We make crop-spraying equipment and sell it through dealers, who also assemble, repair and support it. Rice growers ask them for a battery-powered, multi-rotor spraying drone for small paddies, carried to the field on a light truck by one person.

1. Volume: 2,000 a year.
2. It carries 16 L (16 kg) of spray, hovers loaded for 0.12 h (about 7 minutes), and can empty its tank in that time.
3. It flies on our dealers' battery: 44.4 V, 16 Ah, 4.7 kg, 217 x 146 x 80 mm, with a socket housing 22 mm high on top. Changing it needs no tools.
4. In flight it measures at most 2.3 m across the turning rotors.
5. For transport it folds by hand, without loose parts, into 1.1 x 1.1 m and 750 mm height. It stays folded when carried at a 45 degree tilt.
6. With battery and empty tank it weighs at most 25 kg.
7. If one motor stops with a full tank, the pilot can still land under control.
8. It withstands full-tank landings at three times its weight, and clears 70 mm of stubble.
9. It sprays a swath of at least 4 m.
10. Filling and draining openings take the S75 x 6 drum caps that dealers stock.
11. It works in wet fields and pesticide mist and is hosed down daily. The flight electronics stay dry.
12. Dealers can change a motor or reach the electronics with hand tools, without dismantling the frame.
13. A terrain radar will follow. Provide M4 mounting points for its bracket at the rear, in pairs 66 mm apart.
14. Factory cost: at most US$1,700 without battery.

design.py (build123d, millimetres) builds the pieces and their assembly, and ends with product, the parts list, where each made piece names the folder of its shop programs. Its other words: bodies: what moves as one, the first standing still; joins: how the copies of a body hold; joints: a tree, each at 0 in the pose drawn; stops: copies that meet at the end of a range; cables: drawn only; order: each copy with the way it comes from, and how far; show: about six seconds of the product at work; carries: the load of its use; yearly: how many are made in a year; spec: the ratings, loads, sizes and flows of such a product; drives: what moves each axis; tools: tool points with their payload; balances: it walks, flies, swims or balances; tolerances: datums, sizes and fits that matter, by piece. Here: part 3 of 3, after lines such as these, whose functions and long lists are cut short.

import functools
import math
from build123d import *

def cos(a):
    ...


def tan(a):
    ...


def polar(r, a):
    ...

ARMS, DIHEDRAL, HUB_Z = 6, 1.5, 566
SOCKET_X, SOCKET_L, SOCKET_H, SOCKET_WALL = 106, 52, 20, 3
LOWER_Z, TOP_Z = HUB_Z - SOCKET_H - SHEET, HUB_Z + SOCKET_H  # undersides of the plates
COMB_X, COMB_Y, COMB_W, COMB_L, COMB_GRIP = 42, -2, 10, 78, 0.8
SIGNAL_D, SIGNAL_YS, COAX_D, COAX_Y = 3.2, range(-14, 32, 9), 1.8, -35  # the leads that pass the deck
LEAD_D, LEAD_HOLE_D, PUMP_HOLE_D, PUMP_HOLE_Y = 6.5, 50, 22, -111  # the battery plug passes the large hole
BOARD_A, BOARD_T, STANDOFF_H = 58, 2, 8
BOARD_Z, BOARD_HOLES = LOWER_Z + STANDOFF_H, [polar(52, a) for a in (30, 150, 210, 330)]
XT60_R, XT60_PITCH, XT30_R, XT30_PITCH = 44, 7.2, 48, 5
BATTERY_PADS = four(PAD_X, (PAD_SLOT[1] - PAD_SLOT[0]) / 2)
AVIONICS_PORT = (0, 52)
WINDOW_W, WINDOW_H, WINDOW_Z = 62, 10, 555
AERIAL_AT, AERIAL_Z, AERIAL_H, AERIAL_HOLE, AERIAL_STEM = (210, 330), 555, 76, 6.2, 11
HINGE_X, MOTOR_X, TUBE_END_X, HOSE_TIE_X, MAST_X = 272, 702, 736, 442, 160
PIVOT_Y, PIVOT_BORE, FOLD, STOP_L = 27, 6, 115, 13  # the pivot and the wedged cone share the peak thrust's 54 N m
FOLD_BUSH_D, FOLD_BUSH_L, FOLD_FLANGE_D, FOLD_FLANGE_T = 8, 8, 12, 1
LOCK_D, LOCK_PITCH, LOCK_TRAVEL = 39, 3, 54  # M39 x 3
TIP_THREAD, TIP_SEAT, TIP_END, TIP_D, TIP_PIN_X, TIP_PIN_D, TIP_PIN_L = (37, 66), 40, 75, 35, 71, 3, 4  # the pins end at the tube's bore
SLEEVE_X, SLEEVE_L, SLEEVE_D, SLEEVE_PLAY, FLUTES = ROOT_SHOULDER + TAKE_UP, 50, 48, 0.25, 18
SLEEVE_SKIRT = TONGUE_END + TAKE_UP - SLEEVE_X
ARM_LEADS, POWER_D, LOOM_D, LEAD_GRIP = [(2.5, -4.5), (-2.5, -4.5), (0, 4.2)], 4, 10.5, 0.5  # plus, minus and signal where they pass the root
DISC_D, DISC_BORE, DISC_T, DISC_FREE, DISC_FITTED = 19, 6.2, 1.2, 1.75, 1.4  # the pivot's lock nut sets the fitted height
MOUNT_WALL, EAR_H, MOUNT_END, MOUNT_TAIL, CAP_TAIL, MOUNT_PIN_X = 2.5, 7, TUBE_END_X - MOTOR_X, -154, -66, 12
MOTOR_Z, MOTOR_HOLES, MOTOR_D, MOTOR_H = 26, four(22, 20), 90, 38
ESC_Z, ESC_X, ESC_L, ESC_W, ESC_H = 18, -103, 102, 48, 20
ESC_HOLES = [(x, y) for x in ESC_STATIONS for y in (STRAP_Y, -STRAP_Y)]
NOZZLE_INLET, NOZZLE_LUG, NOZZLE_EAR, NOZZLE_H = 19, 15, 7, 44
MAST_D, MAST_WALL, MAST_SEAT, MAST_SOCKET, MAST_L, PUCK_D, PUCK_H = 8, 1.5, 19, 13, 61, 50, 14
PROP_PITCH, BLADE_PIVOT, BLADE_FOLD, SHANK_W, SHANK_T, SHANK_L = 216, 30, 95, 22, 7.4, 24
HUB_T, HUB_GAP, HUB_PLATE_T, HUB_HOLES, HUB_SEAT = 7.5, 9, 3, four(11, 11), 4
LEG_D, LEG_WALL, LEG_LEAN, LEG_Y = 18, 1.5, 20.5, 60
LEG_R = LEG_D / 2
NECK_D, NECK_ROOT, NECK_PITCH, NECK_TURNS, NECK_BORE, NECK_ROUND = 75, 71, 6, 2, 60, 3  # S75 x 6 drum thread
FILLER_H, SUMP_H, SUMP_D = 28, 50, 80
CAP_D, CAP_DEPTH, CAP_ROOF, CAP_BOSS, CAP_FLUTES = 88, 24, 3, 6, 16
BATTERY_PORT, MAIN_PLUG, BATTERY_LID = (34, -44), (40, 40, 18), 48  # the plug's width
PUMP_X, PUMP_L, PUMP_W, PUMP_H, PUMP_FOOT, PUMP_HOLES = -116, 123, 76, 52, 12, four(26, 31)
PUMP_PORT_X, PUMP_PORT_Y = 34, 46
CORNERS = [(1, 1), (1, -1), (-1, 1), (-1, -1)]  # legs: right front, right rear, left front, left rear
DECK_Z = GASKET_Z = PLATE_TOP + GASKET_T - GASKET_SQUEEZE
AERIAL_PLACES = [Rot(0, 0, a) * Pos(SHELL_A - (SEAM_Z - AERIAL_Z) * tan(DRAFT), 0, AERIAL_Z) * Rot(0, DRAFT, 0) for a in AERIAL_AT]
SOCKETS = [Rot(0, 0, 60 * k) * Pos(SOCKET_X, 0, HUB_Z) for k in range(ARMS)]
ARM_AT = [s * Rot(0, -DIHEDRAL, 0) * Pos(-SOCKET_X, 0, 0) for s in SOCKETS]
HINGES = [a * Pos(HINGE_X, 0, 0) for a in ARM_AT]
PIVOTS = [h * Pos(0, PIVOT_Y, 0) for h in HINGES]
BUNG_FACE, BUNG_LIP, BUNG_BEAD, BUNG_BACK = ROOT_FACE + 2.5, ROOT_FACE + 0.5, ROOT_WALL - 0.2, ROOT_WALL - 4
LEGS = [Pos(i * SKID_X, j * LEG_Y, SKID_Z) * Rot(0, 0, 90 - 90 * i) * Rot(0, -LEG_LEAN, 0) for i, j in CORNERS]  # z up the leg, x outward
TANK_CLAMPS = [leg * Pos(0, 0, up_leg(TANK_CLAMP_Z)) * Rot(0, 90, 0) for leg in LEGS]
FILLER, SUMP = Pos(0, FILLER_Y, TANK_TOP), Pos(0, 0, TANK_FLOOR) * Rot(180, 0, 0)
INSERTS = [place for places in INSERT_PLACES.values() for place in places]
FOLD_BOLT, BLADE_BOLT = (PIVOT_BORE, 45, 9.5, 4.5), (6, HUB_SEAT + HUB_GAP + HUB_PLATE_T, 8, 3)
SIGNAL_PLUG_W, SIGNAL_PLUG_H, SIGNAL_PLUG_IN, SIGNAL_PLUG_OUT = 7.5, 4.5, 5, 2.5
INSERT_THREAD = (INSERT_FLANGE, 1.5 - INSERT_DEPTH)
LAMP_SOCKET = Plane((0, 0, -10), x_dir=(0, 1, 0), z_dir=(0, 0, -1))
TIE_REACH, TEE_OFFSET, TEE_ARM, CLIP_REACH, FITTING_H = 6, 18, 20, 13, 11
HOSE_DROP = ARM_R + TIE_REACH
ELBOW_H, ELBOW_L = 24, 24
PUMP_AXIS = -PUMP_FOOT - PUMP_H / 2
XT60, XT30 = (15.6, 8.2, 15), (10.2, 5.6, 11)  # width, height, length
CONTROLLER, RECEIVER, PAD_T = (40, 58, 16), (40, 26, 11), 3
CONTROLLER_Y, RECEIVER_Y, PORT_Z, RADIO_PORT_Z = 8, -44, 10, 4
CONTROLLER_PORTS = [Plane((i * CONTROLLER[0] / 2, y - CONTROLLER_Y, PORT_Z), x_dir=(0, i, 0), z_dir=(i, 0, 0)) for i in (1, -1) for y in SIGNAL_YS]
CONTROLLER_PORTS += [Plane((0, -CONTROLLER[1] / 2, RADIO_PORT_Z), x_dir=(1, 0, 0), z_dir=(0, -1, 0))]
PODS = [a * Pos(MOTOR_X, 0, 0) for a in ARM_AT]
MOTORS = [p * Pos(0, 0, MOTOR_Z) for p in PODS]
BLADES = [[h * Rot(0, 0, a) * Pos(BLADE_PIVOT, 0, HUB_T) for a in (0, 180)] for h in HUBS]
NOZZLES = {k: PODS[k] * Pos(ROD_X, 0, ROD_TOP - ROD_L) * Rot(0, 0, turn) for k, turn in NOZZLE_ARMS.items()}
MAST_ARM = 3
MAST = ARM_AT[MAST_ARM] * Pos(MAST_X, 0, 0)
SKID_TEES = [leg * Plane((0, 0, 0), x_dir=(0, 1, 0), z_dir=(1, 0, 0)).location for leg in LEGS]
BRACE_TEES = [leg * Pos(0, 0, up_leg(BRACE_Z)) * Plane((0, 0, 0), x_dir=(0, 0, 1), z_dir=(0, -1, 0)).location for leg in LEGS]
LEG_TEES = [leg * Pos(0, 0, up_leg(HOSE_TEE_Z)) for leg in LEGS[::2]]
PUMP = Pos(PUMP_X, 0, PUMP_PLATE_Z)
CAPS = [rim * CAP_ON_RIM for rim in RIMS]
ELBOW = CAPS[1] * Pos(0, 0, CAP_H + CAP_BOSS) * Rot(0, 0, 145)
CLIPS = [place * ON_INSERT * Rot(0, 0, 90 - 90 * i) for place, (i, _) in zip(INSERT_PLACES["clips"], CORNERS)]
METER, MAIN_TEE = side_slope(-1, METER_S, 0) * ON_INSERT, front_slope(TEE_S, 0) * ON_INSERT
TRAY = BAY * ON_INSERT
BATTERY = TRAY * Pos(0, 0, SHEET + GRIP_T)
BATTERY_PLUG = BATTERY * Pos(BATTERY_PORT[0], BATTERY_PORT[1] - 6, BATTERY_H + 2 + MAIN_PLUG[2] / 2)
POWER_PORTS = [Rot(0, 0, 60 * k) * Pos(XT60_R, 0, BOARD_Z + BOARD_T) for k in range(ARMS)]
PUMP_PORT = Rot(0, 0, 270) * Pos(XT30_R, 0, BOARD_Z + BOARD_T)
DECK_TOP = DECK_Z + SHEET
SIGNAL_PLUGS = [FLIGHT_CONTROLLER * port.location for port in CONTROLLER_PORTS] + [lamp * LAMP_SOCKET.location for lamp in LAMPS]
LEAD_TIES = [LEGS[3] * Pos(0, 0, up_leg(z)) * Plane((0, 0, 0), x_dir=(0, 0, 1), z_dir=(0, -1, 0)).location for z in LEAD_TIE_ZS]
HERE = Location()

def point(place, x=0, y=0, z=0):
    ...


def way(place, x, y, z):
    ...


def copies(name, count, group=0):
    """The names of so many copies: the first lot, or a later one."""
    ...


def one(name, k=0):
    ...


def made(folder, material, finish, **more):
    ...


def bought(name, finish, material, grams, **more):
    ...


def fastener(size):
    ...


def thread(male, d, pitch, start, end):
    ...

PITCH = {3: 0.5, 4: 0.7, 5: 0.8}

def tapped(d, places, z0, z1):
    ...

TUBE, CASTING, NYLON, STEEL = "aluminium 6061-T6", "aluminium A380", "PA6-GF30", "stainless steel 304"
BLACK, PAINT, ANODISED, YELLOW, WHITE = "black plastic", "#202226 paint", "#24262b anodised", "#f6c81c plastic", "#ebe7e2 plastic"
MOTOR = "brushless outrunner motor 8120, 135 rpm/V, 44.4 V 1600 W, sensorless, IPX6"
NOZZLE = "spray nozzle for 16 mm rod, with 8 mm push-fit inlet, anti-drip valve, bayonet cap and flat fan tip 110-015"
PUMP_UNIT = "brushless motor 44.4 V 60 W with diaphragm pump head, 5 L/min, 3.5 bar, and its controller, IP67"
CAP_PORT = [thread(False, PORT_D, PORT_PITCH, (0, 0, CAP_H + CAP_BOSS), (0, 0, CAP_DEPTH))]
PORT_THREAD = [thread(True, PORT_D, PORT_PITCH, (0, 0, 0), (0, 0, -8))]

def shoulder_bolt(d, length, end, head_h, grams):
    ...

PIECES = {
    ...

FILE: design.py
    "Battery tray": made("battery_tray", TUBE, ANODISED),
    "Pump plate": made("pump_plate", TUBE, ANODISED),
    "Motor stator": bought(MOTOR, "#34363c paint", TUBE, 400, threads=tapped(4, MOTOR_HOLES, 0, 8)),
    "Motor rotor": bought(MOTOR, "#34363c paint", TUBE, 220, threads=tapped(3, HUB_HOLES, MOTOR_H, MOTOR_H - 6.5)),
    "Motor bearing outer ring": bought(MOTOR, "steel", "stainless steel 420", 7),
    "Motor bearing inner ring": bought(MOTOR, "steel", "stainless steel 420", 4),
    "Speed controller": bought("field-oriented speed controller 80 A, 12S, potted, sold wired to its motor", PAINT, TUBE, 130, threads=tapped(3, [(x - ESC_X, y) for x, y in ESC_HOLES], 0, 8)),
    "Arm lamp": bought("navigation lamp for 30 mm tube, green LED 5 V 1 W, potted in silicone", "#58f0a0 plastic", "silicone", 14),
    "Propeller hub": bought("folding propeller adapter, 60 mm between pivots", ANODISED, TUBE, 46),
    "Propeller plate": bought("top plate for folding propeller adapter", ANODISED, TUBE, 17),
    "Propeller blade CCW": bought("folding propeller blade 26 x 8.5 inch CCW, carbon-filled nylon", "#2b2d31 plastic", NYLON, 52),
    "Propeller blade CW": bought("folding propeller blade 26 x 8.5 inch CW, carbon-filled nylon", "#2b2d31 plastic", NYLON, 52),
    "Blade washer": bought("nylon shim washer 6.4 x 12 x 1", "white plastic", "PA6", 0.1),
    "Blade wave washer": bought("light wave spring washer 6.4 x 12, free height 1.2, 30 N at 0.6", "stainless steel", "stainless spring steel 301", 0.1),
    "Blade pivot, thread lock": shoulder_bolt(*BLADE_BOLT, 6),
    "Blade nut": fastener("ISO7040 M5"),
    "Fold pivot": shoulder_bolt(*FOLD_BOLT, 14),
    "Fold bush": bought(f"flanged plain bush {PIVOT_BORE} x {FOLD_BUSH_D} x {FOLD_BUSH_L}, glass-filled nylon without lubricant, 80 MPa", "dark grey plastic", NYLON, 0.4),
    "Disc spring": bought(f"disc spring {DISC_D} x {DISC_BORE} x {DISC_T}, free height {DISC_FREE}, 2000 N at {DISC_FITTED}", "stainless steel", "stainless spring steel 301", 2.4),
    "Pivot nut": bought("flange lock nut M5 to ISO 7043", "stainless steel", STEEL, 2, threads=tapped(5, [(0, 0)], 0, 6.8)),
    "Tube pin": bought(f"slotted spring pin {TIP_PIN_D} x {TIP_PIN_L}", "stainless steel", "stainless spring steel 301", 0.15),
    "Socket bolt, thread lock": fastener("ISO4762 M4x50"),
    "Socket nut": fastener("CLINCH M4"),
    "Socket screw, thread lock": fastener("ISO4762 M3x40"),
    "Socket screw nut": fastener("CLINCH M3"),
    "Cover nut": fastener("CLINCH M3"),
    "Cover screw, nylon patch": bought("flanged button head screw M3 x 6 to ISO 7380-2", "stainless steel", STEEL, 0.6, threads=[thread(True, 3, PITCH[3], (0, 0, 0), (0, 0, -6))]),  # liquid thread lock would crack the ASA
    "Deck standoff": fastener(f"STANDOFF M3x{DECK_Z - TOP_Z}"),
    "Deck screw, thread lock": fastener("ISO7380 M3x6"),
    "Board screw, thread lock": fastener("ISO7380 M3x6"),
    "Board standoff": fastener(f"STANDOFF M3x{STANDOFF_H}"),
    "Root screw, thread lock": fastener("ISO4762 M4x40"),
    "Motor screw, thread lock": fastener("ISO4762 M4x50"),
    "Controller screw, thread lock": fastener("ISO4762 M3x30"),
    "Hub screw, thread lock": fastener("ISO4762 M3x25"),
    "Rod screw, thread lock": fastener("ISO4762 M3x25"),
    "Nozzle screw, nylon patch": fastener("ISO4762 M3x14"),
    "Leg socket screw, thread lock": fastener("ISO7380 M4x8"),
    "Leg screw, thread lock": fastener("ISO7380 M4x30"),
    "Mast screw, thread lock": fastener("ISO4762 M3x14"),
    "Clamp screw": fastener("ISO4762 M3x20"),
    "Clamp nut": fastener("ISO10511 M3"),
    "Tank bolt, thread lock": fastener("ISO4762 M4x35"),
    "Tank screw, thread lock": fastener("ISO7380 M4x10"),
    "Pump plate bolt": fastener("ISO4762 M4x35"),
    "Pump plate nut": fastener("ISO10511 M4"),
    "Pump screw, thread lock": fastener("ISO7380 M4x10"),
    "Aerial nut": fastener("ISO7040 M6"),
    "Plate grommet": bought("grommet for a 22 mm hole, 2 mm wall", "black rubber", "rubber EPDM", 2),
    "Vent membrane": bought("adhesive vent 10 mm, a membrane on a polyester ring", "white plastic", "PET", 0.1),  # lets the barometer breathe
    "Belly grommet": bought(f"grommet for a {LEAD_HOLE_D} mm hole, 2.4 mm wall", "black rubber", "rubber EPDM", 5),
    "Power socket": bought("XT60PW-F socket, 60 A", "#f2b21a plastic", "PA6", 4),
    "Power plug": bought("XT60 plug, 60 A", "#f2b21a plastic", "PA6", 4),
    "Pump socket": bought("XT30PW-F socket, 15 A", "#f2b21a plastic", "PA6", 2),
    "Pump plug": bought("XT30 plug, 15 A", "#f2b21a plastic", "PA6", 2),
    "Signal plug": bought("keyed signal plug, 4 ways, 1.25 mm pitch", "white plastic", "PA6", 0.2),
    "Damping pad": bought("adhesive damping foam pad 3 mm", "dark grey foam", "foam", 2),
    "Flight controller": bought("flight controller 5 V 3 W with inertial unit and barometer", "#8d9096 plastic", "ABS", 60),
    "Radio receiver": bought("radio receiver 2.4 GHz 5 V 1 W", BLACK, "ABS", 16),
    "Status lamp": bought("status lamp LED 5 V 1 W with USB port", "#a9a9b0 plastic", "PC", 12),
    "Aerial": bought("whip antenna 2.4 GHz with bulkhead elbow", BLACK, "TPE", 7, threads=[thread(True, 6, 1, (0, 0, 0), (-AERIAL_STEM, 0, 0))]),
    "Satellite receiver": bought("satellite receiver with compass, 5 V 0.5 W", "#c8323a plastic", "ASA", 28),
    "Nozzle body": bought(NOZZLE, BLACK, "acetal (POM)", 28, threads=[thread(False, 3, 0.5, (NOZZLE_LUG, -0.6, 11), (NOZZLE_LUG, -NOZZLE_EAR, 11))]),
    "Nozzle tip": bought(NOZZLE, "#2fb58a plastic", "acetal (POM)", 6),
    "Hose tie": bought("double-loop cable tie 5 mm", BLACK, "PA6", 1, flexible=True),
    "Lead tie": bought("short double-loop cable tie 5 mm", BLACK, "PA6", 1, flexible=True),
    "Hose clip": bought("screw-on hose clip 8 mm", "#3a2c28 plastic", "PA6", 1),
    "Leg tee": bought("push-fit tee 8 mm with clip for 18 mm tube", BLACK, "acetal (POM)", 12),
    "Main tee": bought("push-fit tee 8 mm with foot", BLACK, "acetal (POM)", 10),
    "Flow meter": bought("turbine flow meter 5 V, 0.3 to 6 L/min", BLACK, "acetal (POM)", 35),
    "Outlet elbow": bought("push-fit elbow G 1/4 to 10 mm with O-ring and strainer", BLACK, "acetal (POM)", 14, threads=PORT_THREAD),
    "Breather": bought("breather valve G 1/4 with O-ring", BLACK, "PP", 3, threads=PORT_THREAD),
    "Filler cap": bought("black drum cap S75 x 6, tapped G 1/4", BLACK, "PP", 42, threads=CAP_PORT),
    "Sump cap": bought("white drum cap S75 x 6, tapped G 1/4", WHITE, "PP", 42, threads=CAP_PORT),
    "Tank insert": bought("flanged knurled heat-set insert M4", "stainless steel", STEEL, 2.8, threads=tapped(4, [(0, 0)], *INSERT_THREAD)),
    "Skid plug": bought("ribbed tube plug 18 mm", "#e6e6e0 plastic", "TPE", 2),
    "Battery": bought("lithium polymer battery 12S 44.4 V 16 Ah 25C in a hard case, with protection board, 250 A slow fuse and thermistor", "#b4bce8 plastic", "PC-ABS", 4700),
    "Battery strap": bought("hook-and-loop webbing strap 25 x 600", "black fabric", "fabric", 18),
    "Grip strip": bought("adhesive anti-slip rubber strip 10 x 2", "black rubber", "rubber EPDM", 5),
    "Battery plug": bought("anti-spark plug QS12, 250 A lasting, 500 A for 10 s", BLACK, "PA6", 55),
    "Pump housing": bought(PUMP_UNIT, BLACK, NYLON, 300, threads=tapped(4, PUMP_HOLES, 0, -9)),
    "Pump rotor": bought(PUMP_UNIT, "steel", STEEL, 90),
}

SPRAYERS = list(NOZZLES)
BODIES, JOINS, JOINTS, STOPS, DRIVES = {"frame": []}, [], [], [], []


def blade_name(k, n):
    return one("Propeller blade CW" if k % 2 else "Propeller blade CCW", k // 2 * 2 + n)


def lamp_plug(k):
    return one("Signal plug", len(CONTROLLER_PORTS) + k)


def nozzle_set(k):
    names = ("Drop rod", "Rod screw, thread lock", "Nozzle body", "Nozzle screw, nylon patch", "Nozzle tip", "Hose tie")
    return [one(name, SPRAYERS.index(k)) for name in names] if k in NOZZLES else []


# A sleeve leaves its thread after nine turns and then slides, captive on its tube; its joint turns all the way
# The sleeve holds an arm open, and the brake in its pivot holds it folded.
# The arms nest: each is folded to 75 degrees before any is folded home.
UNLOCKED = 360 * LOCK_TRAVEL / LOCK_PITCH

for k in range(ARMS):
    arm, spin, lock, fold = f"arm {k + 1}", f"rotor {k + 1}", f"lock {k + 1}", f"fold {k + 1}"
    up, out = way(ARM_AT[k], 0, 0, 1), way(ARM_AT[k], 1, 0, 0)
    BODIES[arm] = [one(name, k) for name in ("Hinge tip", "Outer tube", "Motor saddle", "Mount cap", "Tube strap", "Wire bush", "Speed controller", "Arm lamp", "Motor stator")]
    BODIES[arm] += copies("Motor screw, thread lock", 4, k) + copies("Controller screw, thread lock", 4, k) + copies("Motor bearing outer ring", 2, k) + nozzle_set(k)
    BODIES[arm] += copies("Tube pin", 2, k) + copies("Fold bush", 2, k) + [lamp_plug(k)]
    BODIES[f"sleeve {k + 1}"] = [one("Lock sleeve", k)]
    BODIES[spin] = [one(name, k) for name in ("Motor rotor", "Propeller hub", "Propeller plate")] + copies("Hub screw, thread lock", 4, k)
    BODIES[spin] += [c for name in ("Motor bearing inner ring", "Blade washer", "Blade wave washer", "Blade pivot, thread lock", "Blade nut") for c in copies(name, 2, k)]
    neighbour = (k + 1) % ARMS + 1
    JOINTS += [
        {"name": fold, "type": "hinge", "on": "frame", "moves": arm, "at": point(PIVOTS[k]), "axis": up, "range": [0, FOLD],
         "after": {lock: UNLOCKED, f"lock {neighbour}": UNLOCKED, f"fold {neighbour}": 75}, "holds_by": [one("Fold bush", 2 * k), one("Thrust bush", k)]},
        {"name": lock, "type": "screw", "on": arm, "moves": f"sleeve {k + 1}", "at": point(HINGES[k], SLEEVE_X + SLEEVE_SKIRT), "axis": out, "pitch": LOCK_PITCH, "range": [0, UNLOCKED], "comes_out": True},
        {"name": spin, "type": "hinge", "on": arm, "moves": spin, "at": point(MOTORS[k], z=MOTOR_H / 2), "axis": way(ARM_AT[k], 0, 0, -1 if k % 2 else 1)},
    ]
    STOPS += [{"joint": fold, "at": end, "between": [one("Hinge tip", k), one("Hinge root", k)]} for end in (0, FOLD)]
    DRIVES.append({"joint": spin, "by": [one("Motor stator", k), one("Motor rotor", k)], "rated": 3, "peak": 5.6, "speed": 5060 * 6})
    for n, side in enumerate("ab"):
        name = f"blade {k + 1}{side}"
        BODIES[name] = [blade_name(k, n)]
        JOINTS.append({"name": name, "type": "hinge", "on": spin, "moves": name, "at": point(BLADES[k][n], z=HUB_GAP / 2), "axis": up, "range": [-BLADE_FOLD, BLADE_FOLD],
                       "holds_by": [one("Blade wave washer", 2 * k + n), blade_name(k, n)]})
        STOPS += [{"joint": name, "at": end, "between": [blade_name(k, n), one("Propeller hub", k)]} for end in (-BLADE_FOLD, BLADE_FOLD)]
    JOINS += [[one("Stub tube", k), one("Hinge root", k), "glue"], [one("Outer tube", k), one("Hinge tip", k), "glue"], [one("Root bung", k), one("Hinge root", k), "press"],
              [one("Arm lamp", k), one("Outer tube", k), "press"], [one("Root collar", k), one("Stub tube", k), "press"], [one("Wire bush", k), one("Outer tube", k), "press"],
              [one("Power socket", k), "Distribution board-1", "solder"]]
    JOINS += [[c, one("Hinge tip", k), "press"] for c in copies("Tube pin", 2, k) + copies("Fold bush", 2, k)]

BODIES.update({"filler cap": ["Filler cap-1", "Cap seal-1", "Breather-1"], "sump cap": ["Sump cap-1", "Cap seal-2", "Outlet elbow-1"], "pump rotor": ["Pump rotor-1"]})
JOINTS += [{"name": name, "type": "screw", "on": "frame", "moves": name, "at": point(cap), "axis": way(cap, 0, 0, 1), "pitch": NECK_PITCH, "range": [0, 360 * CAP_DEPTH / NECK_PITCH], "comes_out": True}
           for name, cap in zip(("filler cap", "sump cap"), CAPS)]
JOINTS += [{"name": "pump", "type": "hinge", "on": "frame", "moves": "pump rotor", "at": point(PUMP, -30, 0, PUMP_AXIS), "axis": [1, 0, 0]}]
DRIVES.append({"joint": "pump", "by": ["Pump housing-1", "Pump rotor-1"], "rated": 0.14, "peak": 0.3, "speed": 3200 * 6})

COVER_NUTS, COVER_SCREWS = (copies(name, 10) for name in ("Cover nut", "Cover screw, nylon patch"))  # six for the canopy, four for the belly
JOINS += [[c, "Lower plate-1", "press"] for c in copies("Socket nut", 24) + copies("Socket screw nut", 12) + copies("Board standoff", 4) + COVER_NUTS[6:] + ["Lead bush-1"]]
JOINS += [[c, "Top plate-1", "press"] for c in COVER_NUTS[:6] + copies("Deck standoff", 6)]
JOINS += [[c, "Deck-1", "press"] for c in copies("Cable comb", 2)] + [["Deck gasket-1", "Top plate-1", "glue"], ["Vent membrane-1", "Deck-1", "glue"]]
JOINS += [[c, "Tank-1", "press"] for c in copies("Tank insert", len(INSERTS))]
PLUGGED = [("Pump plug-1", "Pump socket-1"), ("Battery plug-1", "Battery-1"), *zip(copies("Power plug", ARMS), copies("Power socket", ARMS))]
CONTROLLER_PLUGS = copies("Signal plug", len(CONTROLLER_PORTS))
PLUGGED += [(c, "Flight controller-1") for c in CONTROLLER_PLUGS] + [(lamp_plug(k), one("Arm lamp", k)) for k in range(ARMS)]
JOINS += [[*pair, "press"] for pair in PLUGGED]  # they hold by their sprung contacts and pull out by hand
JOINS += [["Pump socket-1", "Distribution board-1", "solder"],
          ["Damping pad-1", "Deck-1", "glue"], ["Flight controller-1", "Damping pad-1", "glue"], ["Radio receiver-1", "Deck-1", "glue"], ["Status lamp-1", "Belly-1", "glue"],
          ["Canopy gasket-1", "Top plate-1", "glue"], ["Mast-1", "Mast foot-1", "glue"], ["Satellite receiver-1", "Mast-1", "glue"], ["Cap seal-1", "Filler cap-1", "press"], ["Cap seal-2", "Sump cap-1", "press"]]
JOINS += [[half, one("Stub tube", MAST_ARM), "clamp"] for half in ("Mast foot-1", one("Tube strap", ARMS))]
JOINS += [[webbing, other, "tie"] for webbing in copies("Battery strap", 2) for other in ("Battery-1", "Battery tray-1")]  # drawn tight through a ring and closed by hook and loop
JOINS += [[strip, "Battery tray-1", "glue"] for strip in copies("Grip strip", 2)]
for n, k in enumerate(SPRAYERS):
    JOINS += [[one("Nozzle body", n), one("Drop rod", n), "clamp"], [one("Hose tie", n), one("Outer tube", k), "tie"]]
LEG_NAMES = [one("Front leg" if j > 0 else "Rear leg", i < 0) for i, j in CORNERS]
JOINS += [[one(name, n), one("Skid", n // 2), "press"] for name in ("Skid sleeve", "Skid plug") for n in range(4)]
JOINS += [[one("Leg tee", n), one("Front leg", n), "clamp"] for n in range(2)]  # a sprung clip that snaps on the leg
JOINS += [[c, LEG_NAMES[3], "tie"] for c in copies("Lead tie", 2)]


# Rails: the battery gives 44.4 V: 117 A in loaded hover, 216 A at the motors' lasting rating and 340 A for seconds. It passes the pack's 250 A slow fuse,
#   the anti-spark plug (250 A lasting, 500 A peak; the only hard isolation) and two 8 AWG leads a pole to the varnished distribution board, which is laid out for 340 A.
#   Two fused 100 V converters on the board, behind a surge diode that clamps at 87 V, give 5 V, 1 A each: one to the flight controller (0.6 A), with the divided
#   pack voltage, and one to what hangs on it (0.6 A).
# Rotor motors: each has three phase leads from its own 80 A controller, with which it is bought and changed. The peak torque's 79 A flow only in these; the controller
#   takes 56 A at most, over a 12 AWG pair from an XT60 socket on the board, its command from the flight controller, and feeds the arm's lamp.
#   No brakes and no encoders: the controllers read the windings.
# Pump: 44.4 V, 2 A over a two-core lead from the fused XT30 socket; its command and the flow meter's pulses run to the flight controller.
# Satellite receiver with compass, radio receiver and status lamp: 5 V and data from the flight controller. The stop is the radio's disarm switch.
# Only the room above the deck is sealed; the one below is vented and drained, and bungs shut the arms off from it.
# Each thin lead is a sheathed cable. The plugs of the aerials and of the board's 5 V socket are left out, and hoses end at the mouths of their push-fit collets
def cable(d, finish, corners, radius=None):
    """A cable or hose through (body, point) corners, which it rounds."""
    spots, through = [Vector(p) for _, p in corners], []
    runs = [b - a for a, b in zip(spots, spots[1:])]
    wanted = [0] + [(radius or 5 * d) * tan(a.get_angle(b) / 2) for a, b in zip(runs, runs[1:])] + [0]
    room = [min(1, 0.98 * run.length / (a + b + 1e-9)) for run, a, b in zip(runs, wanted, wanted[1:])]
    for n, (body, _) in enumerate(corners):
        before, after = runs[max(n - 1, 0)].normalized(), runs[min(n, len(runs) - 1)].normalized()
        reach = wanted[n] * min(room[max(n - 1, 0):n + 1])
        for spot, heading in ((spots[n] - before * reach, before), (spots[n] + after * reach, after))[:2 if reach > 1 else 1]:
            through.append([body, [round(v, 2) for v in spot], [round(v, 4) for v in heading]])
    return {"d": d, "finish": finish, "through": through}


def on(body, place, *points):
    return [(body, point(place, *p)) for p in points]


def fixed(*points):
    return on("frame", HERE, *points)


RED, BLACK_LEAD, GREY, ORANGE = "red rubber", "black rubber", "grey rubber", "#e8921c plastic"
CONTROLLER_Z, SIGNAL_BEND, CABLES = DECK_TOP + PAD_T + PORT_Z, 10, []
COIL_X, COIL_R, COIL_PITCH, COIL_TURNS, IN_LOOM = 316, 7.5, 66, 4, [(2.05, -1.3), (-2.05, -1.3), (0, 1.8)]
LANE_Z = HUB_Z + 6  # of the signal leads under the deck


def loom(k, y=0, z=0):
    """From the bung to the pod an arm's three leads lie in a polyurethane sleeve. It is heat-set in loose turns, 55 mm longer than their run,
    which give the 45 mm that the fold draws and pull them back."""
    turns = [(COIL_X + COIL_PITCH * n / 6, *polar(COIL_R, 60 * n - 90)) for n in range(6 * COIL_TURNS + 1)]
    return on(f"arm {k + 1}", ARM_AT[k], *[(x, u + y, v + z) for x, u, v in [(HINGE_X + 14, 0, -1)] + turns])


def to_controller(side, n, z):
    """Up through a comb's nth hole, and over to the flight controller."""
    y = SIGNAL_YS[n]
    return fixed((side * COMB_X, y, z), (side * COMB_X, y, CONTROLLER_Z), (side * (CONTROLLER[0] / 2 + SIGNAL_PLUG_OUT), y, CONTROLLER_Z))


for k, hole in enumerate((3, 5, 5, 4, 3, 2)):
    arm, side = f"arm {k + 1}", 1 if cos(60 * k) > 0 else -1
    through_root = [on("frame", ARM_AT[k], (SOCKET_X, *spot), (HINGE_X + BUNG_FACE + 3, *spot)) + loom(k, *inside) for spot, inside in zip(ARM_LEADS, IN_LOOM)]
    for finish, i, run in zip((RED, BLACK_LEAD), (1, -1), through_root):
        start = on("frame", POWER_PORTS[k], (1.5 * XT60[2], i * XT60_PITCH / 2, XT60[1] / 2))
        CABLES.append(cable(POWER_D, finish, start + run + on(arm, PODS[k], (ESC_X + 0.5, i * 2.5, -8.5), (ESC_X + 0.5, i * 2.5, ESC_Z)), 16))
    lane = fixed((side * 53, SIGNAL_YS[hole] - 16, LANE_Z), (side * 53, -34, LANE_Z)) if k > 3 else []
    run = to_controller(side, hole, LANE_Z)[::-1] + lane + on("frame", ARM_AT[k], (68, 0, 7)) + through_root[2]
    CABLES.append(cable(SIGNAL_D, GREY, run + on(arm, PODS[k], (ESC_X - 4.5, 0, -4), (ESC_X - 4.5, 0, ESC_Z)), SIGNAL_BEND))
    CABLES.append(cable(LOOM_D, BLACK_LEAD, on("frame", HINGES[k], (BUNG_FACE, 0, -1)) + loom(k), 16))
    lamp_end = MOUNT_END + LAMP_SOCKET.origin.Z - SIGNAL_PLUG_OUT
    CABLES += [cable(1.4, finish, on(arm, PODS[k], (ESC_X + 5, y, ESC_Z), (ESC_X + 5, y, 0), (lamp_end, y, 0))) for finish, y in ((RED, 0.8), (BLACK_LEAD, -0.8))]
    CABLES += [cable(3.5, BLACK_LEAD, on(arm, PODS[k], (ESC_X + ESC_L / 2, y, MOTOR_Z + 4), (-46, y, MOTOR_Z + 4))) for y in (-6, 0, 6)]

for x, y in BATTERY_PADS:
    u, v = math.copysign(9, x), math.copysign(3.5, -y)
    run = on("frame", BATTERY_PLUG, (u, MAIN_PLUG[1], v), (u, MAIN_PLUG[1] + 16, v))
    CABLES.append(cable(LEAD_D, RED if x < 0 else BLACK_LEAD, run + fixed((x, y, run[1][1][2] + 2), (x, y, BOARD_Z)), 22))

CLIP_EYES = [c * Pos(0, CLIP_REACH, 6) * Rot(0, 0, 90 - 90 * i) for c, (i, _) in zip(CLIPS, CORNERS)]  # x up the slope
PUMP_PORTS = [point(PUMP, PUMP_PORT_X, j * PUMP_PORT_Y, PUMP_AXIS - 6) for j in (1, -1)]
RISER_Y, RISER_Z = PUMP_HOLE_Y - 1, 517  # close under the belly, clear of the battery's way out


def up_to_belly(x, y, z):
    """From the left rear hose clip, up the back of the leg through its two ties, and into the belly's rear slot."""
    eye = -LEG_R - TIE_REACH - y
    run = on("frame", CLIP_EYES[3], (-30, y, z), (16, y, z)) + fixed((-162 - z, -90 + y, 365))
    run += on("frame", LEAD_TIES[0], (-14, z, eye)) + on("frame", LEAD_TIES[1], (16, z, eye))
    return run + fixed((-84 - z, -100 - y, RISER_Z), (-36, RISER_Y - 3 * y, RISER_Z - z), (x, RISER_Y, RISER_Z))


def from_rear(x, side, n):
    """Between the rear arm sockets and under the deck to a comb's nth hole."""
    z = LANE_Z + 3.5 * (1 - n)
    return fixed((x, -72, z), (side * 33, -48, z), (side * 33, SIGNAL_YS[n] - 16, z)) + to_controller(side, n, z)


def from_belly(x, side, n):
    return fixed((x, RISER_Y, LANE_Z + 3.5 * (1 - n))) + from_rear(x, side, n)


def from_pump(z):
    """Out of the pump motor's end, and up the tank's slope."""
    return on("frame", PUMP, (-PUMP_L / 2, 0, PUMP_AXIS + z), (z - 96, 0, PUMP_AXIS + z)) + fixed((z - 200, z - 30, 205), (-122, z - 80, 270 - z))


PUMP_PLUG_END = point(PUMP_PORT, 1.5 * XT30[2], 0, XT30[1] / 2)
MAST_LEAD = on("frame", MAST, (0, 10, MAST_SEAT + MAST_L - 3), (0, 10, 40), (-12, 26, 14), (-12, 26, -44)) + fixed((-150, -40, RISER_Z), (-116, -100, RISER_Z + 5), (-40, -122, RISER_Z + 5), (-5.3, RISER_Y, RISER_Z + 4))
CABLES += [
    cable(4, BLACK_LEAD, from_pump(8) + up_to_belly(1.7, 0, -2) + fixed((1.7, RISER_Y, PUMP_PLUG_END[2]), PUMP_PLUG_END), 12.5),
    cable(SIGNAL_D, GREY, from_pump(12) + up_to_belly(5.4, 1.7, 1.5) + from_belly(5.4, 1, 0), SIGNAL_BEND),
    cable(SIGNAL_D, GREY, on("frame", METER, (12, -12, 16), (28, -40, 12)) + up_to_belly(-2, -1.7, 1.5) + from_belly(-2, -1, 0), SIGNAL_BEND),
    cable(SIGNAL_D, BLACK_LEAD, MAST_LEAD + from_belly(-5.3, -1, 1), SIGNAL_BEND),
    cable(SIGNAL_D, GREY, fixed((*AVIONICS_PORT, BOARD_Z + BOARD_T + 2), (*AVIONICS_PORT, LANE_Z + 3)) + to_controller(1, 4, LANE_Z + 3), SIGNAL_BEND),
    cable(SIGNAL_D, GREY, fixed((0, RECEIVER_Y + RECEIVER[1] / 2, DECK_TOP + PAD_T + RADIO_PORT_Z)) + on("frame", SIGNAL_PLUGS[len(CONTROLLER_PORTS) - 1], (0, 0, SIGNAL_PLUG_OUT))),
]
for place, i, hole in zip(AERIAL_PLACES, (-1, 1), (2, 1)):
    CABLES.append(cable(SIGNAL_D, GREY, fixed((i * 12, -126, WINDOW_Z), (i * 12, -110, WINDOW_Z)) + from_rear(i * 12, i, hole), SIGNAL_BEND))  # USB and lamp
    riser = [(i * COMB_X, COAX_Y, LANE_Z + 7), (i * COMB_X, COAX_Y, DECK_TOP + 9), (i * RECEIVER[0] / 2, COAX_Y, DECK_TOP + 9)]
    CABLES.append(cable(COAX_D, BLACK_LEAD, on("frame", place, (-AERIAL_STEM, 0, 0), (-40, 0, 0), (-66, 0, 22)) + fixed(*riser), 6))

# Spray line: sump, flow meter, pump, main tee, a tee on each front leg, four nozzles
CABLES += [
    cable(10, ORANGE, on("frame", ELBOW, (ELBOW_L, 0, ELBOW_H), (70, 0, ELBOW_H)) + fixed((-98, -100, 130), (-104, -112, 238)) + on("frame", METER, (0, -74, FITTING_H), (0, -30, FITTING_H)), 45),
    cable(10, ORANGE, on("frame", METER, (0, 30, FITTING_H), (0, 112, FITTING_H)) + fixed((PUMP_PORTS[0][0], 112, PUMP_PORTS[0][2]), PUMP_PORTS[0]), 45),
    cable(8, ORANGE, fixed(PUMP_PORTS[1], (PUMP_PORTS[1][0], -78, PUMP_PORTS[1][2]), (-62, -78, 88), (-58, 40, 116), (-20, 90, 136)) + on("frame", MAIN_TEE, (-64, 0, FITTING_H), (-13 - TEE_ARM, 0, FITTING_H)), 30),
]


def along_arm(k):
    """Under the fold with slack, through the tie, and down the drop rod."""
    arm = f"arm {k + 1}"
    run = on("frame", ARM_AT[k], (HINGE_X - 10, 0, -52)) + on(arm, ARM_AT[k], (HINGE_X + 50, 0, -52), (HOSE_TIE_X - 40, 0, -HOSE_DROP), (HOSE_TIE_X + 40, 0, -HOSE_DROP), (MOTOR_X - 70, 0, -30))
    return run + on(arm, NOZZLES[k], (0, -NOZZLE_INLET, 130), (0, -NOZZLE_INLET, 8))


for n, (i, side_arm, rear_arm) in enumerate(((1, 0, 5), (-1, 3, 4))):
    tee = LEG_TEES[n] * Pos(TEE_OFFSET, 0, 0)
    start = point(MAIN_TEE, -13, i * TEE_ARM, FITTING_H)
    feed = fixed(start, (i * 100, start[1], start[2])) + on("frame", CLIP_EYES[2 * n], (-70, 0, 0), (22, 0, 0)) + fixed((i * 176, 32, 366)) + on("frame", tee, (0, 0, -70), (0, 0, -TEE_ARM))
    CABLES.append(cable(8, ORANGE, feed))
    x, _, z = point(tee)
    CABLES.append(cable(8, ORANGE, fixed((x, LEG_Y + TEE_ARM, z), (x, 116, z), (i * 190, 116, z + 14), (i * 204, 0, 520)) + along_arm(side_arm), 160))
    CABLES.append(cable(8, ORANGE, fixed((x, LEG_Y - TEE_ARM, z), (x, 10, z), (i * 134, -70, 518), (i * 90, -140, 532)) + along_arm(rear_arm), 160))


# Order of assembly
def put(names, heading, travel, **more):
    return {"put": [names] if isinstance(names, str) else list(names), "from": list(heading), "travel": travel, **more}


def first(name):
    return {"put": [name]}


def group(name, steps, heading, travel):
    return [{"group": name, "steps": steps}, put("@" + name, heading, travel)]


ABOVE, BELOW, FRONT, REAR = (0, 0, 1), (0, 0, -1), (0, 1, 0), (0, -1, 0)


def arm_steps(k):
    out, inward, left, right, up, down = (way(ARM_AT[k], *v) for v in ((1, 0, 0), (-1, 0, 0), FRONT, REAR, ABOVE, BELOW))
    motor = [one("Motor stator", k), one("Motor rotor", k)] + copies("Motor bearing outer ring", 2, k) + copies("Motor bearing inner ring", 2, k)
    bushes, pins = copies("Fold bush", 2, k), copies("Tube pin", 2, k)
    return [
        first(one("Hinge root", k)), put(one("Stub tube", k), inward, 45), put(copies("Root screw, thread lock", 2, k), right, 45),
        put(one("Root collar", k), inward, 75), put(one("Root bung", k), out, 60),
        *group(f"hinge tip {k + 1}", [first(one("Hinge tip", k)), put(bushes[0], up, 10), put(bushes[1], down, 10)], left, 60),
        put(one("Fold pivot", k), down, 60), *[put(name, up, 20) for name in [one("Thrust bush", k), *copies("Disc spring", 2, k), one("Pivot nut", k)]],
        put(one("Outer tube", k), out, 40), put(pins[0], right, 8), put(pins[1], left, 8), put(one("Lock sleeve", k), out, 460),
        put(one("Motor saddle", k), up, 20), put(one("Mount cap", k), down, 20), put(one("Tube strap", k), down, 20), put(one("Wire bush", k), up, 15),
        put(motor + [one("Speed controller", k)], up, 15), put(copies("Controller screw, thread lock", 4, k), down, 35), put(copies("Motor screw, thread lock", 4, k), down, 45),
        *group(f"lamp {k + 1}", [first(one("Arm lamp", k)), put(lamp_plug(k), inward, 8)], out, 18),
    ]


def propeller_steps(k):
    """The pivots stand in the hub, and locate all that follows."""
    up, down = way(ARM_AT[k], *ABOVE), way(ARM_AT[k], *BELOW)
    steps = [first(one("Propeller hub", k)), put(copies("Blade pivot, thread lock", 2, k), down, 30)]
    steps += [put(names, up, 25) for names in (copies("Blade washer", 2, k), [blade_name(k, n) for n in range(2)], copies("Blade wave washer", 2, k), one("Propeller plate", k), copies("Blade nut", 2, k))]
    return group(f"propeller {k + 1}", steps, up, 10) + [put(copies("Hub screw, thread lock", 4, k), up, 30)]


def screwed_on(name, steps, cap):
    return [{"group": name, "steps": steps}, put("@" + name, way(cap, *ABOVE), CAP_DEPTH, lead=NECK_PITCH, at=point(cap))]


def tee_steps(halves, place, lot):
    out, back = way(place, *ABOVE), way(place, *BELOW)
    return [put(halves[0], out, 15), put(halves[1], back, 15), put(copies("Clamp screw", 2, lot), out, 25), put(copies("Clamp nut", 2, lot), back, 10)]


ORDER = [first("Lower plate-1"), put(copies("Socket nut", 24) + copies("Socket screw nut", 12), BELOW, 5), put(copies("Board standoff", 4), BELOW, 12), put(COVER_NUTS[6:], ABOVE, 5)]
ORDER += [put("Plate grommet-1", ABOVE, 8), put("Lead bush-1", ABOVE, 20), put(copies("Leg socket", 4), BELOW, 10), put(copies("Leg socket screw, thread lock", 12), ABOVE, 12)]
ORDER += group("belly", [first("Belly-1"), put("Belly grommet-1", BELOW, 10), put("Status lamp-1", FRONT, 12)], BELOW, 70) + [put(COVER_SCREWS[6:], BELOW, 30)]
for n, place in enumerate(AERIAL_PLACES):
    ORDER += [put(one("Aerial", n), way(place, 1, 0, 0), 15), put(one("Aerial nut", n), way(place, -1, 0, 0), 10)]
ORDER += group("board", [first("Distribution board-1"), put(copies("Power socket", ARMS) + ["Pump socket-1"], ABOVE, 10)], ABOVE, 30)
ORDER += [put(copies("Board screw, thread lock", 4), ABOVE, 20)]
for n, leg in enumerate(LEGS):
    ORDER += [put(LEG_NAMES[n], way(leg, *BELOW), 35), put(one("Leg screw, thread lock", n), way(leg, *FRONT), 35)]
ORDER += [put(one("Leg tee", n), way(leg, *BELOW), 520) for n, leg in enumerate(LEGS[::2])]
ORDER += [put(one("Tube clamp", 2 * n + 1), way(c, *BELOW), 15) for n, c in enumerate(TANK_CLAMPS)]

TANK_STEPS = [first("Tank-1")] + [put(one("Tank insert", n), way(place, *ABOVE), 18) for n, place in enumerate(INSERTS)]
TANK_STEPS += [put(names, way(TRAY, *ABOVE), 75) for names in ("Battery tray-1", copies("Tank screw, thread lock", 4), copies("Grip strip", 2))]
for n, clip in enumerate(CLIPS):
    TANK_STEPS += [put(name, way(clip, *ABOVE), 20) for name in (one("Hose clip", n), one("Tank screw, thread lock", 4 + n))]
TANK_STEPS += [put(names, way(METER, *ABOVE), 25) for names in ("Flow meter-1", copies("Tank screw, thread lock", 2, 4))]
TANK_STEPS += [put(name, way(MAIN_TEE, *ABOVE), 20) for name in ("Main tee-1", one("Tank screw, thread lock", 10))]
TANK_STEPS += screwed_on("sump cap", [first("Sump cap-1"), put("Cap seal-2", ABOVE, 30), put("Outlet elbow-1", BELOW, 12)], CAPS[1])
ORDER += group("tank", TANK_STEPS, BELOW, 480)
for n, clamp in enumerate(TANK_CLAMPS):
    ORDER += [put(one("Tube clamp", 2 * n), way(clamp, *ABOVE), 15), put(copies("Tank bolt, thread lock", 2, n), way(clamp, *ABOVE), 45)]
PUMP_STEPS = [first("Pump plate-1"), put(["Pump housing-1", "Pump rotor-1"], BELOW, 10), put(copies("Pump screw, thread lock", 4), ABOVE, 12)]
PUMP_STEPS += [put(names, BELOW, 90) for names in (["Tube clamp-9", "Tube clamp-11"], copies("Brace", 2), ["Tube clamp-10", "Tube clamp-12"])]
PUMP_STEPS += [put(copies("Pump plate bolt", 4), ABOVE, 40), put(copies("Pump plate nut", 4), BELOW, 10)]
ORDER += group("pump", PUMP_STEPS, BELOW, 200)
for n, tee in enumerate(BRACE_TEES):
    ORDER += tee_steps([one("Brace tee left", n), one("Brace tee right", n)], tee, 4 + n)
for n in range(2):
    ends = [put(one(name, 2 * n + m), heading, travel) for name, travel in (("Skid sleeve", 190), ("Skid plug", 15)) for m, heading in enumerate((FRONT, REAR))]
    ORDER += group(f"skid {n + 1}", [first(one("Skid", n))] + ends, BELOW, 20)
for n, tee in enumerate(SKID_TEES):
    ORDER += tee_steps(copies("Skid tee", 2, n), tee, n)

ORDER += [put([one("Arm socket", 2 * k) for k in range(ARMS)], ABOVE, 30)]
for k in range(ARMS):
    ORDER += group(f"arm {k + 1}", arm_steps(k), ABOVE, 50) + [put(one("Arm socket", 2 * k + 1), ABOVE, 25), put(copies("Socket screw, thread lock", 2, k), ABOVE, 45)]
ORDER += [put("Pump plug-1", REAR, 8)]
ORDER += [put(one("Power plug", k), way(SOCKETS[k], 1, 0, 0), 10) for k in range(ARMS)]
ORDER += group("top plate", [first("Top plate-1"), put(COVER_NUTS[:6], BELOW, 5), put(copies("Deck standoff", 6), BELOW, 6), put(["Canopy gasket-1", "Deck gasket-1"], ABOVE, 5)], ABOVE, 10)
ORDER += [put(copies("Socket bolt, thread lock", 24), ABOVE, 55)]
ON_DECK = ("Deck-1", copies("Cable comb", 2), copies("Deck screw, thread lock", 6), "Vent membrane-1", "Damping pad-1", "Flight controller-1", "Radio receiver-1")
ORDER += [put(names, ABOVE, 12) for names in ON_DECK]
ORDER += [put(c, way(place, *ABOVE), 6) for c, place in zip(CONTROLLER_PLUGS, SIGNAL_PLUGS)]
ORDER += [put("Canopy-1", ABOVE, 70), put(COVER_SCREWS[:6], ABOVE, 35)]
ORDER += [put(name, way(MAST, *ABOVE), 18) for name in ("Mast foot-1", "Mast-1", "Satellite receiver-1")]
ORDER += [{"put": names, "path": [[-25 * v for v in way(MAST, *ABOVE)], [-120, 0, -20]]} for names in ([one("Tube strap", ARMS)], copies("Mast screw, thread lock", 2))]
for k in SPRAYERS:
    rod, rod_screw, body, body_screw, tip, tie = nozzle_set(k)
    down = way(ARM_AT[k], *BELOW)
    ORDER += [put(rod, down, 25), put(rod_screw, way(ARM_AT[k], *REAR), 30), put([body, tip], down, 20), put(body_screw, way(NOZZLES[k], *FRONT), 18), {"put": [tie], "in_place": "tied"}]
ORDER += screwed_on("filler cap", [first("Filler cap-1"), put("Cap seal-1", BELOW, 30), put("Breather-1", ABOVE, 12)], CAPS[0])
ORDER += [{"put": copies("Lead tie", 2), "in_place": "tied"}]
ORDER += [step for k in range(ARMS) for step in propeller_steps(k)]
ORDER += [{"put": ["Battery-1"], "path": [[0, 0, 28], [0, -290, 0]]}, {"put": copies("Battery strap", 2), "in_place": "wound"}]
ORDER += [{"put": ["Battery plug-1"], "path": [[80 * v for v in way(BATTERY, *FRONT)], [200, 0, 0]]}]


def all_arms(joint, value):
    return {f"{joint} {k + 1}": value for k in range(ARMS)}


def blades_swung(angle):
    """Hubs turned across the arms, and both blades of each swung back along its arm."""
    hubs = {f"rotor {k + 1}": -angle if k % 2 else angle for k in range(ARMS)}
    return {**hubs, **{f"blade {k + 1}{side}": sign * angle for k in range(ARMS) for side, sign in (("a", 1), ("b", -1))}}


product = {
    "name": "Agricultural spraying drone, six rotors",
    "yearly": 2000,
    "pieces": PIECES,
    "bodies": BODIES,
    "joins": JOINS,
    "joints": JOINTS,
    "stops": STOPS,
    "drives": DRIVES,
    "tools": [{"on": "Tank-1", "at": [0, 29, 312], "payload_kg": 16}],  # the middle of 16 L of liquid
    "balances": True,  # it flies
    "cables": CABLES,
    "order": ORDER,
    "tolerances": {"together": [["Hinge tip", "Outer tube"], ["Hinge root", "Stub tube"]]},  # their cross holes are finished through both, glued and in one jig
    "show": [
        {"move": {**all_arms("lock", UNLOCKED), **blades_swung(90)}, "seconds": 0.8},
        {"move": all_arms("fold", FOLD), "seconds": 1},
        {"move": all_arms("fold", 0), "seconds": 1},
        {"move": {**all_arms("lock", 0), **blades_swung(0)}, "seconds": 0.8},
        {"light": True, "seconds": 0.3},
        {"move": {**all_arms("rotor", 2160), "pump": 2160}, "seconds": 3, "steady": True},
    ],
    "carries": [{"on": ["Tank-1"], "newtons": 160}],
    "spec": {
        "grams": 18300,
        "volts": 44.4, "watts": 5200, "run_hours": 0.12, "use": "aircraft, outdoor, wet", "rpm": 3800,
        "loads": [{"on": "Motor stator-1", "newtons": 126, "way": [0, 0, 1]}],
        "flows": [{"of": "water", "bar": 0.03, "in": point(FILLER, z=FILLER_H - 10), "out": point(ELBOW, ELBOW_L - 1, 0, ELBOW_H), "bore": 7},
                  {"of": "water", "bar": 3.5, "in": point(NOZZLES[0], 0, -NOZZLE_INLET, 7), "out": point(NOZZLES[0], z=1 - NOZZLE_H), "bore": 0.8}],  # the anti-drip valve is taken as open
    },
}
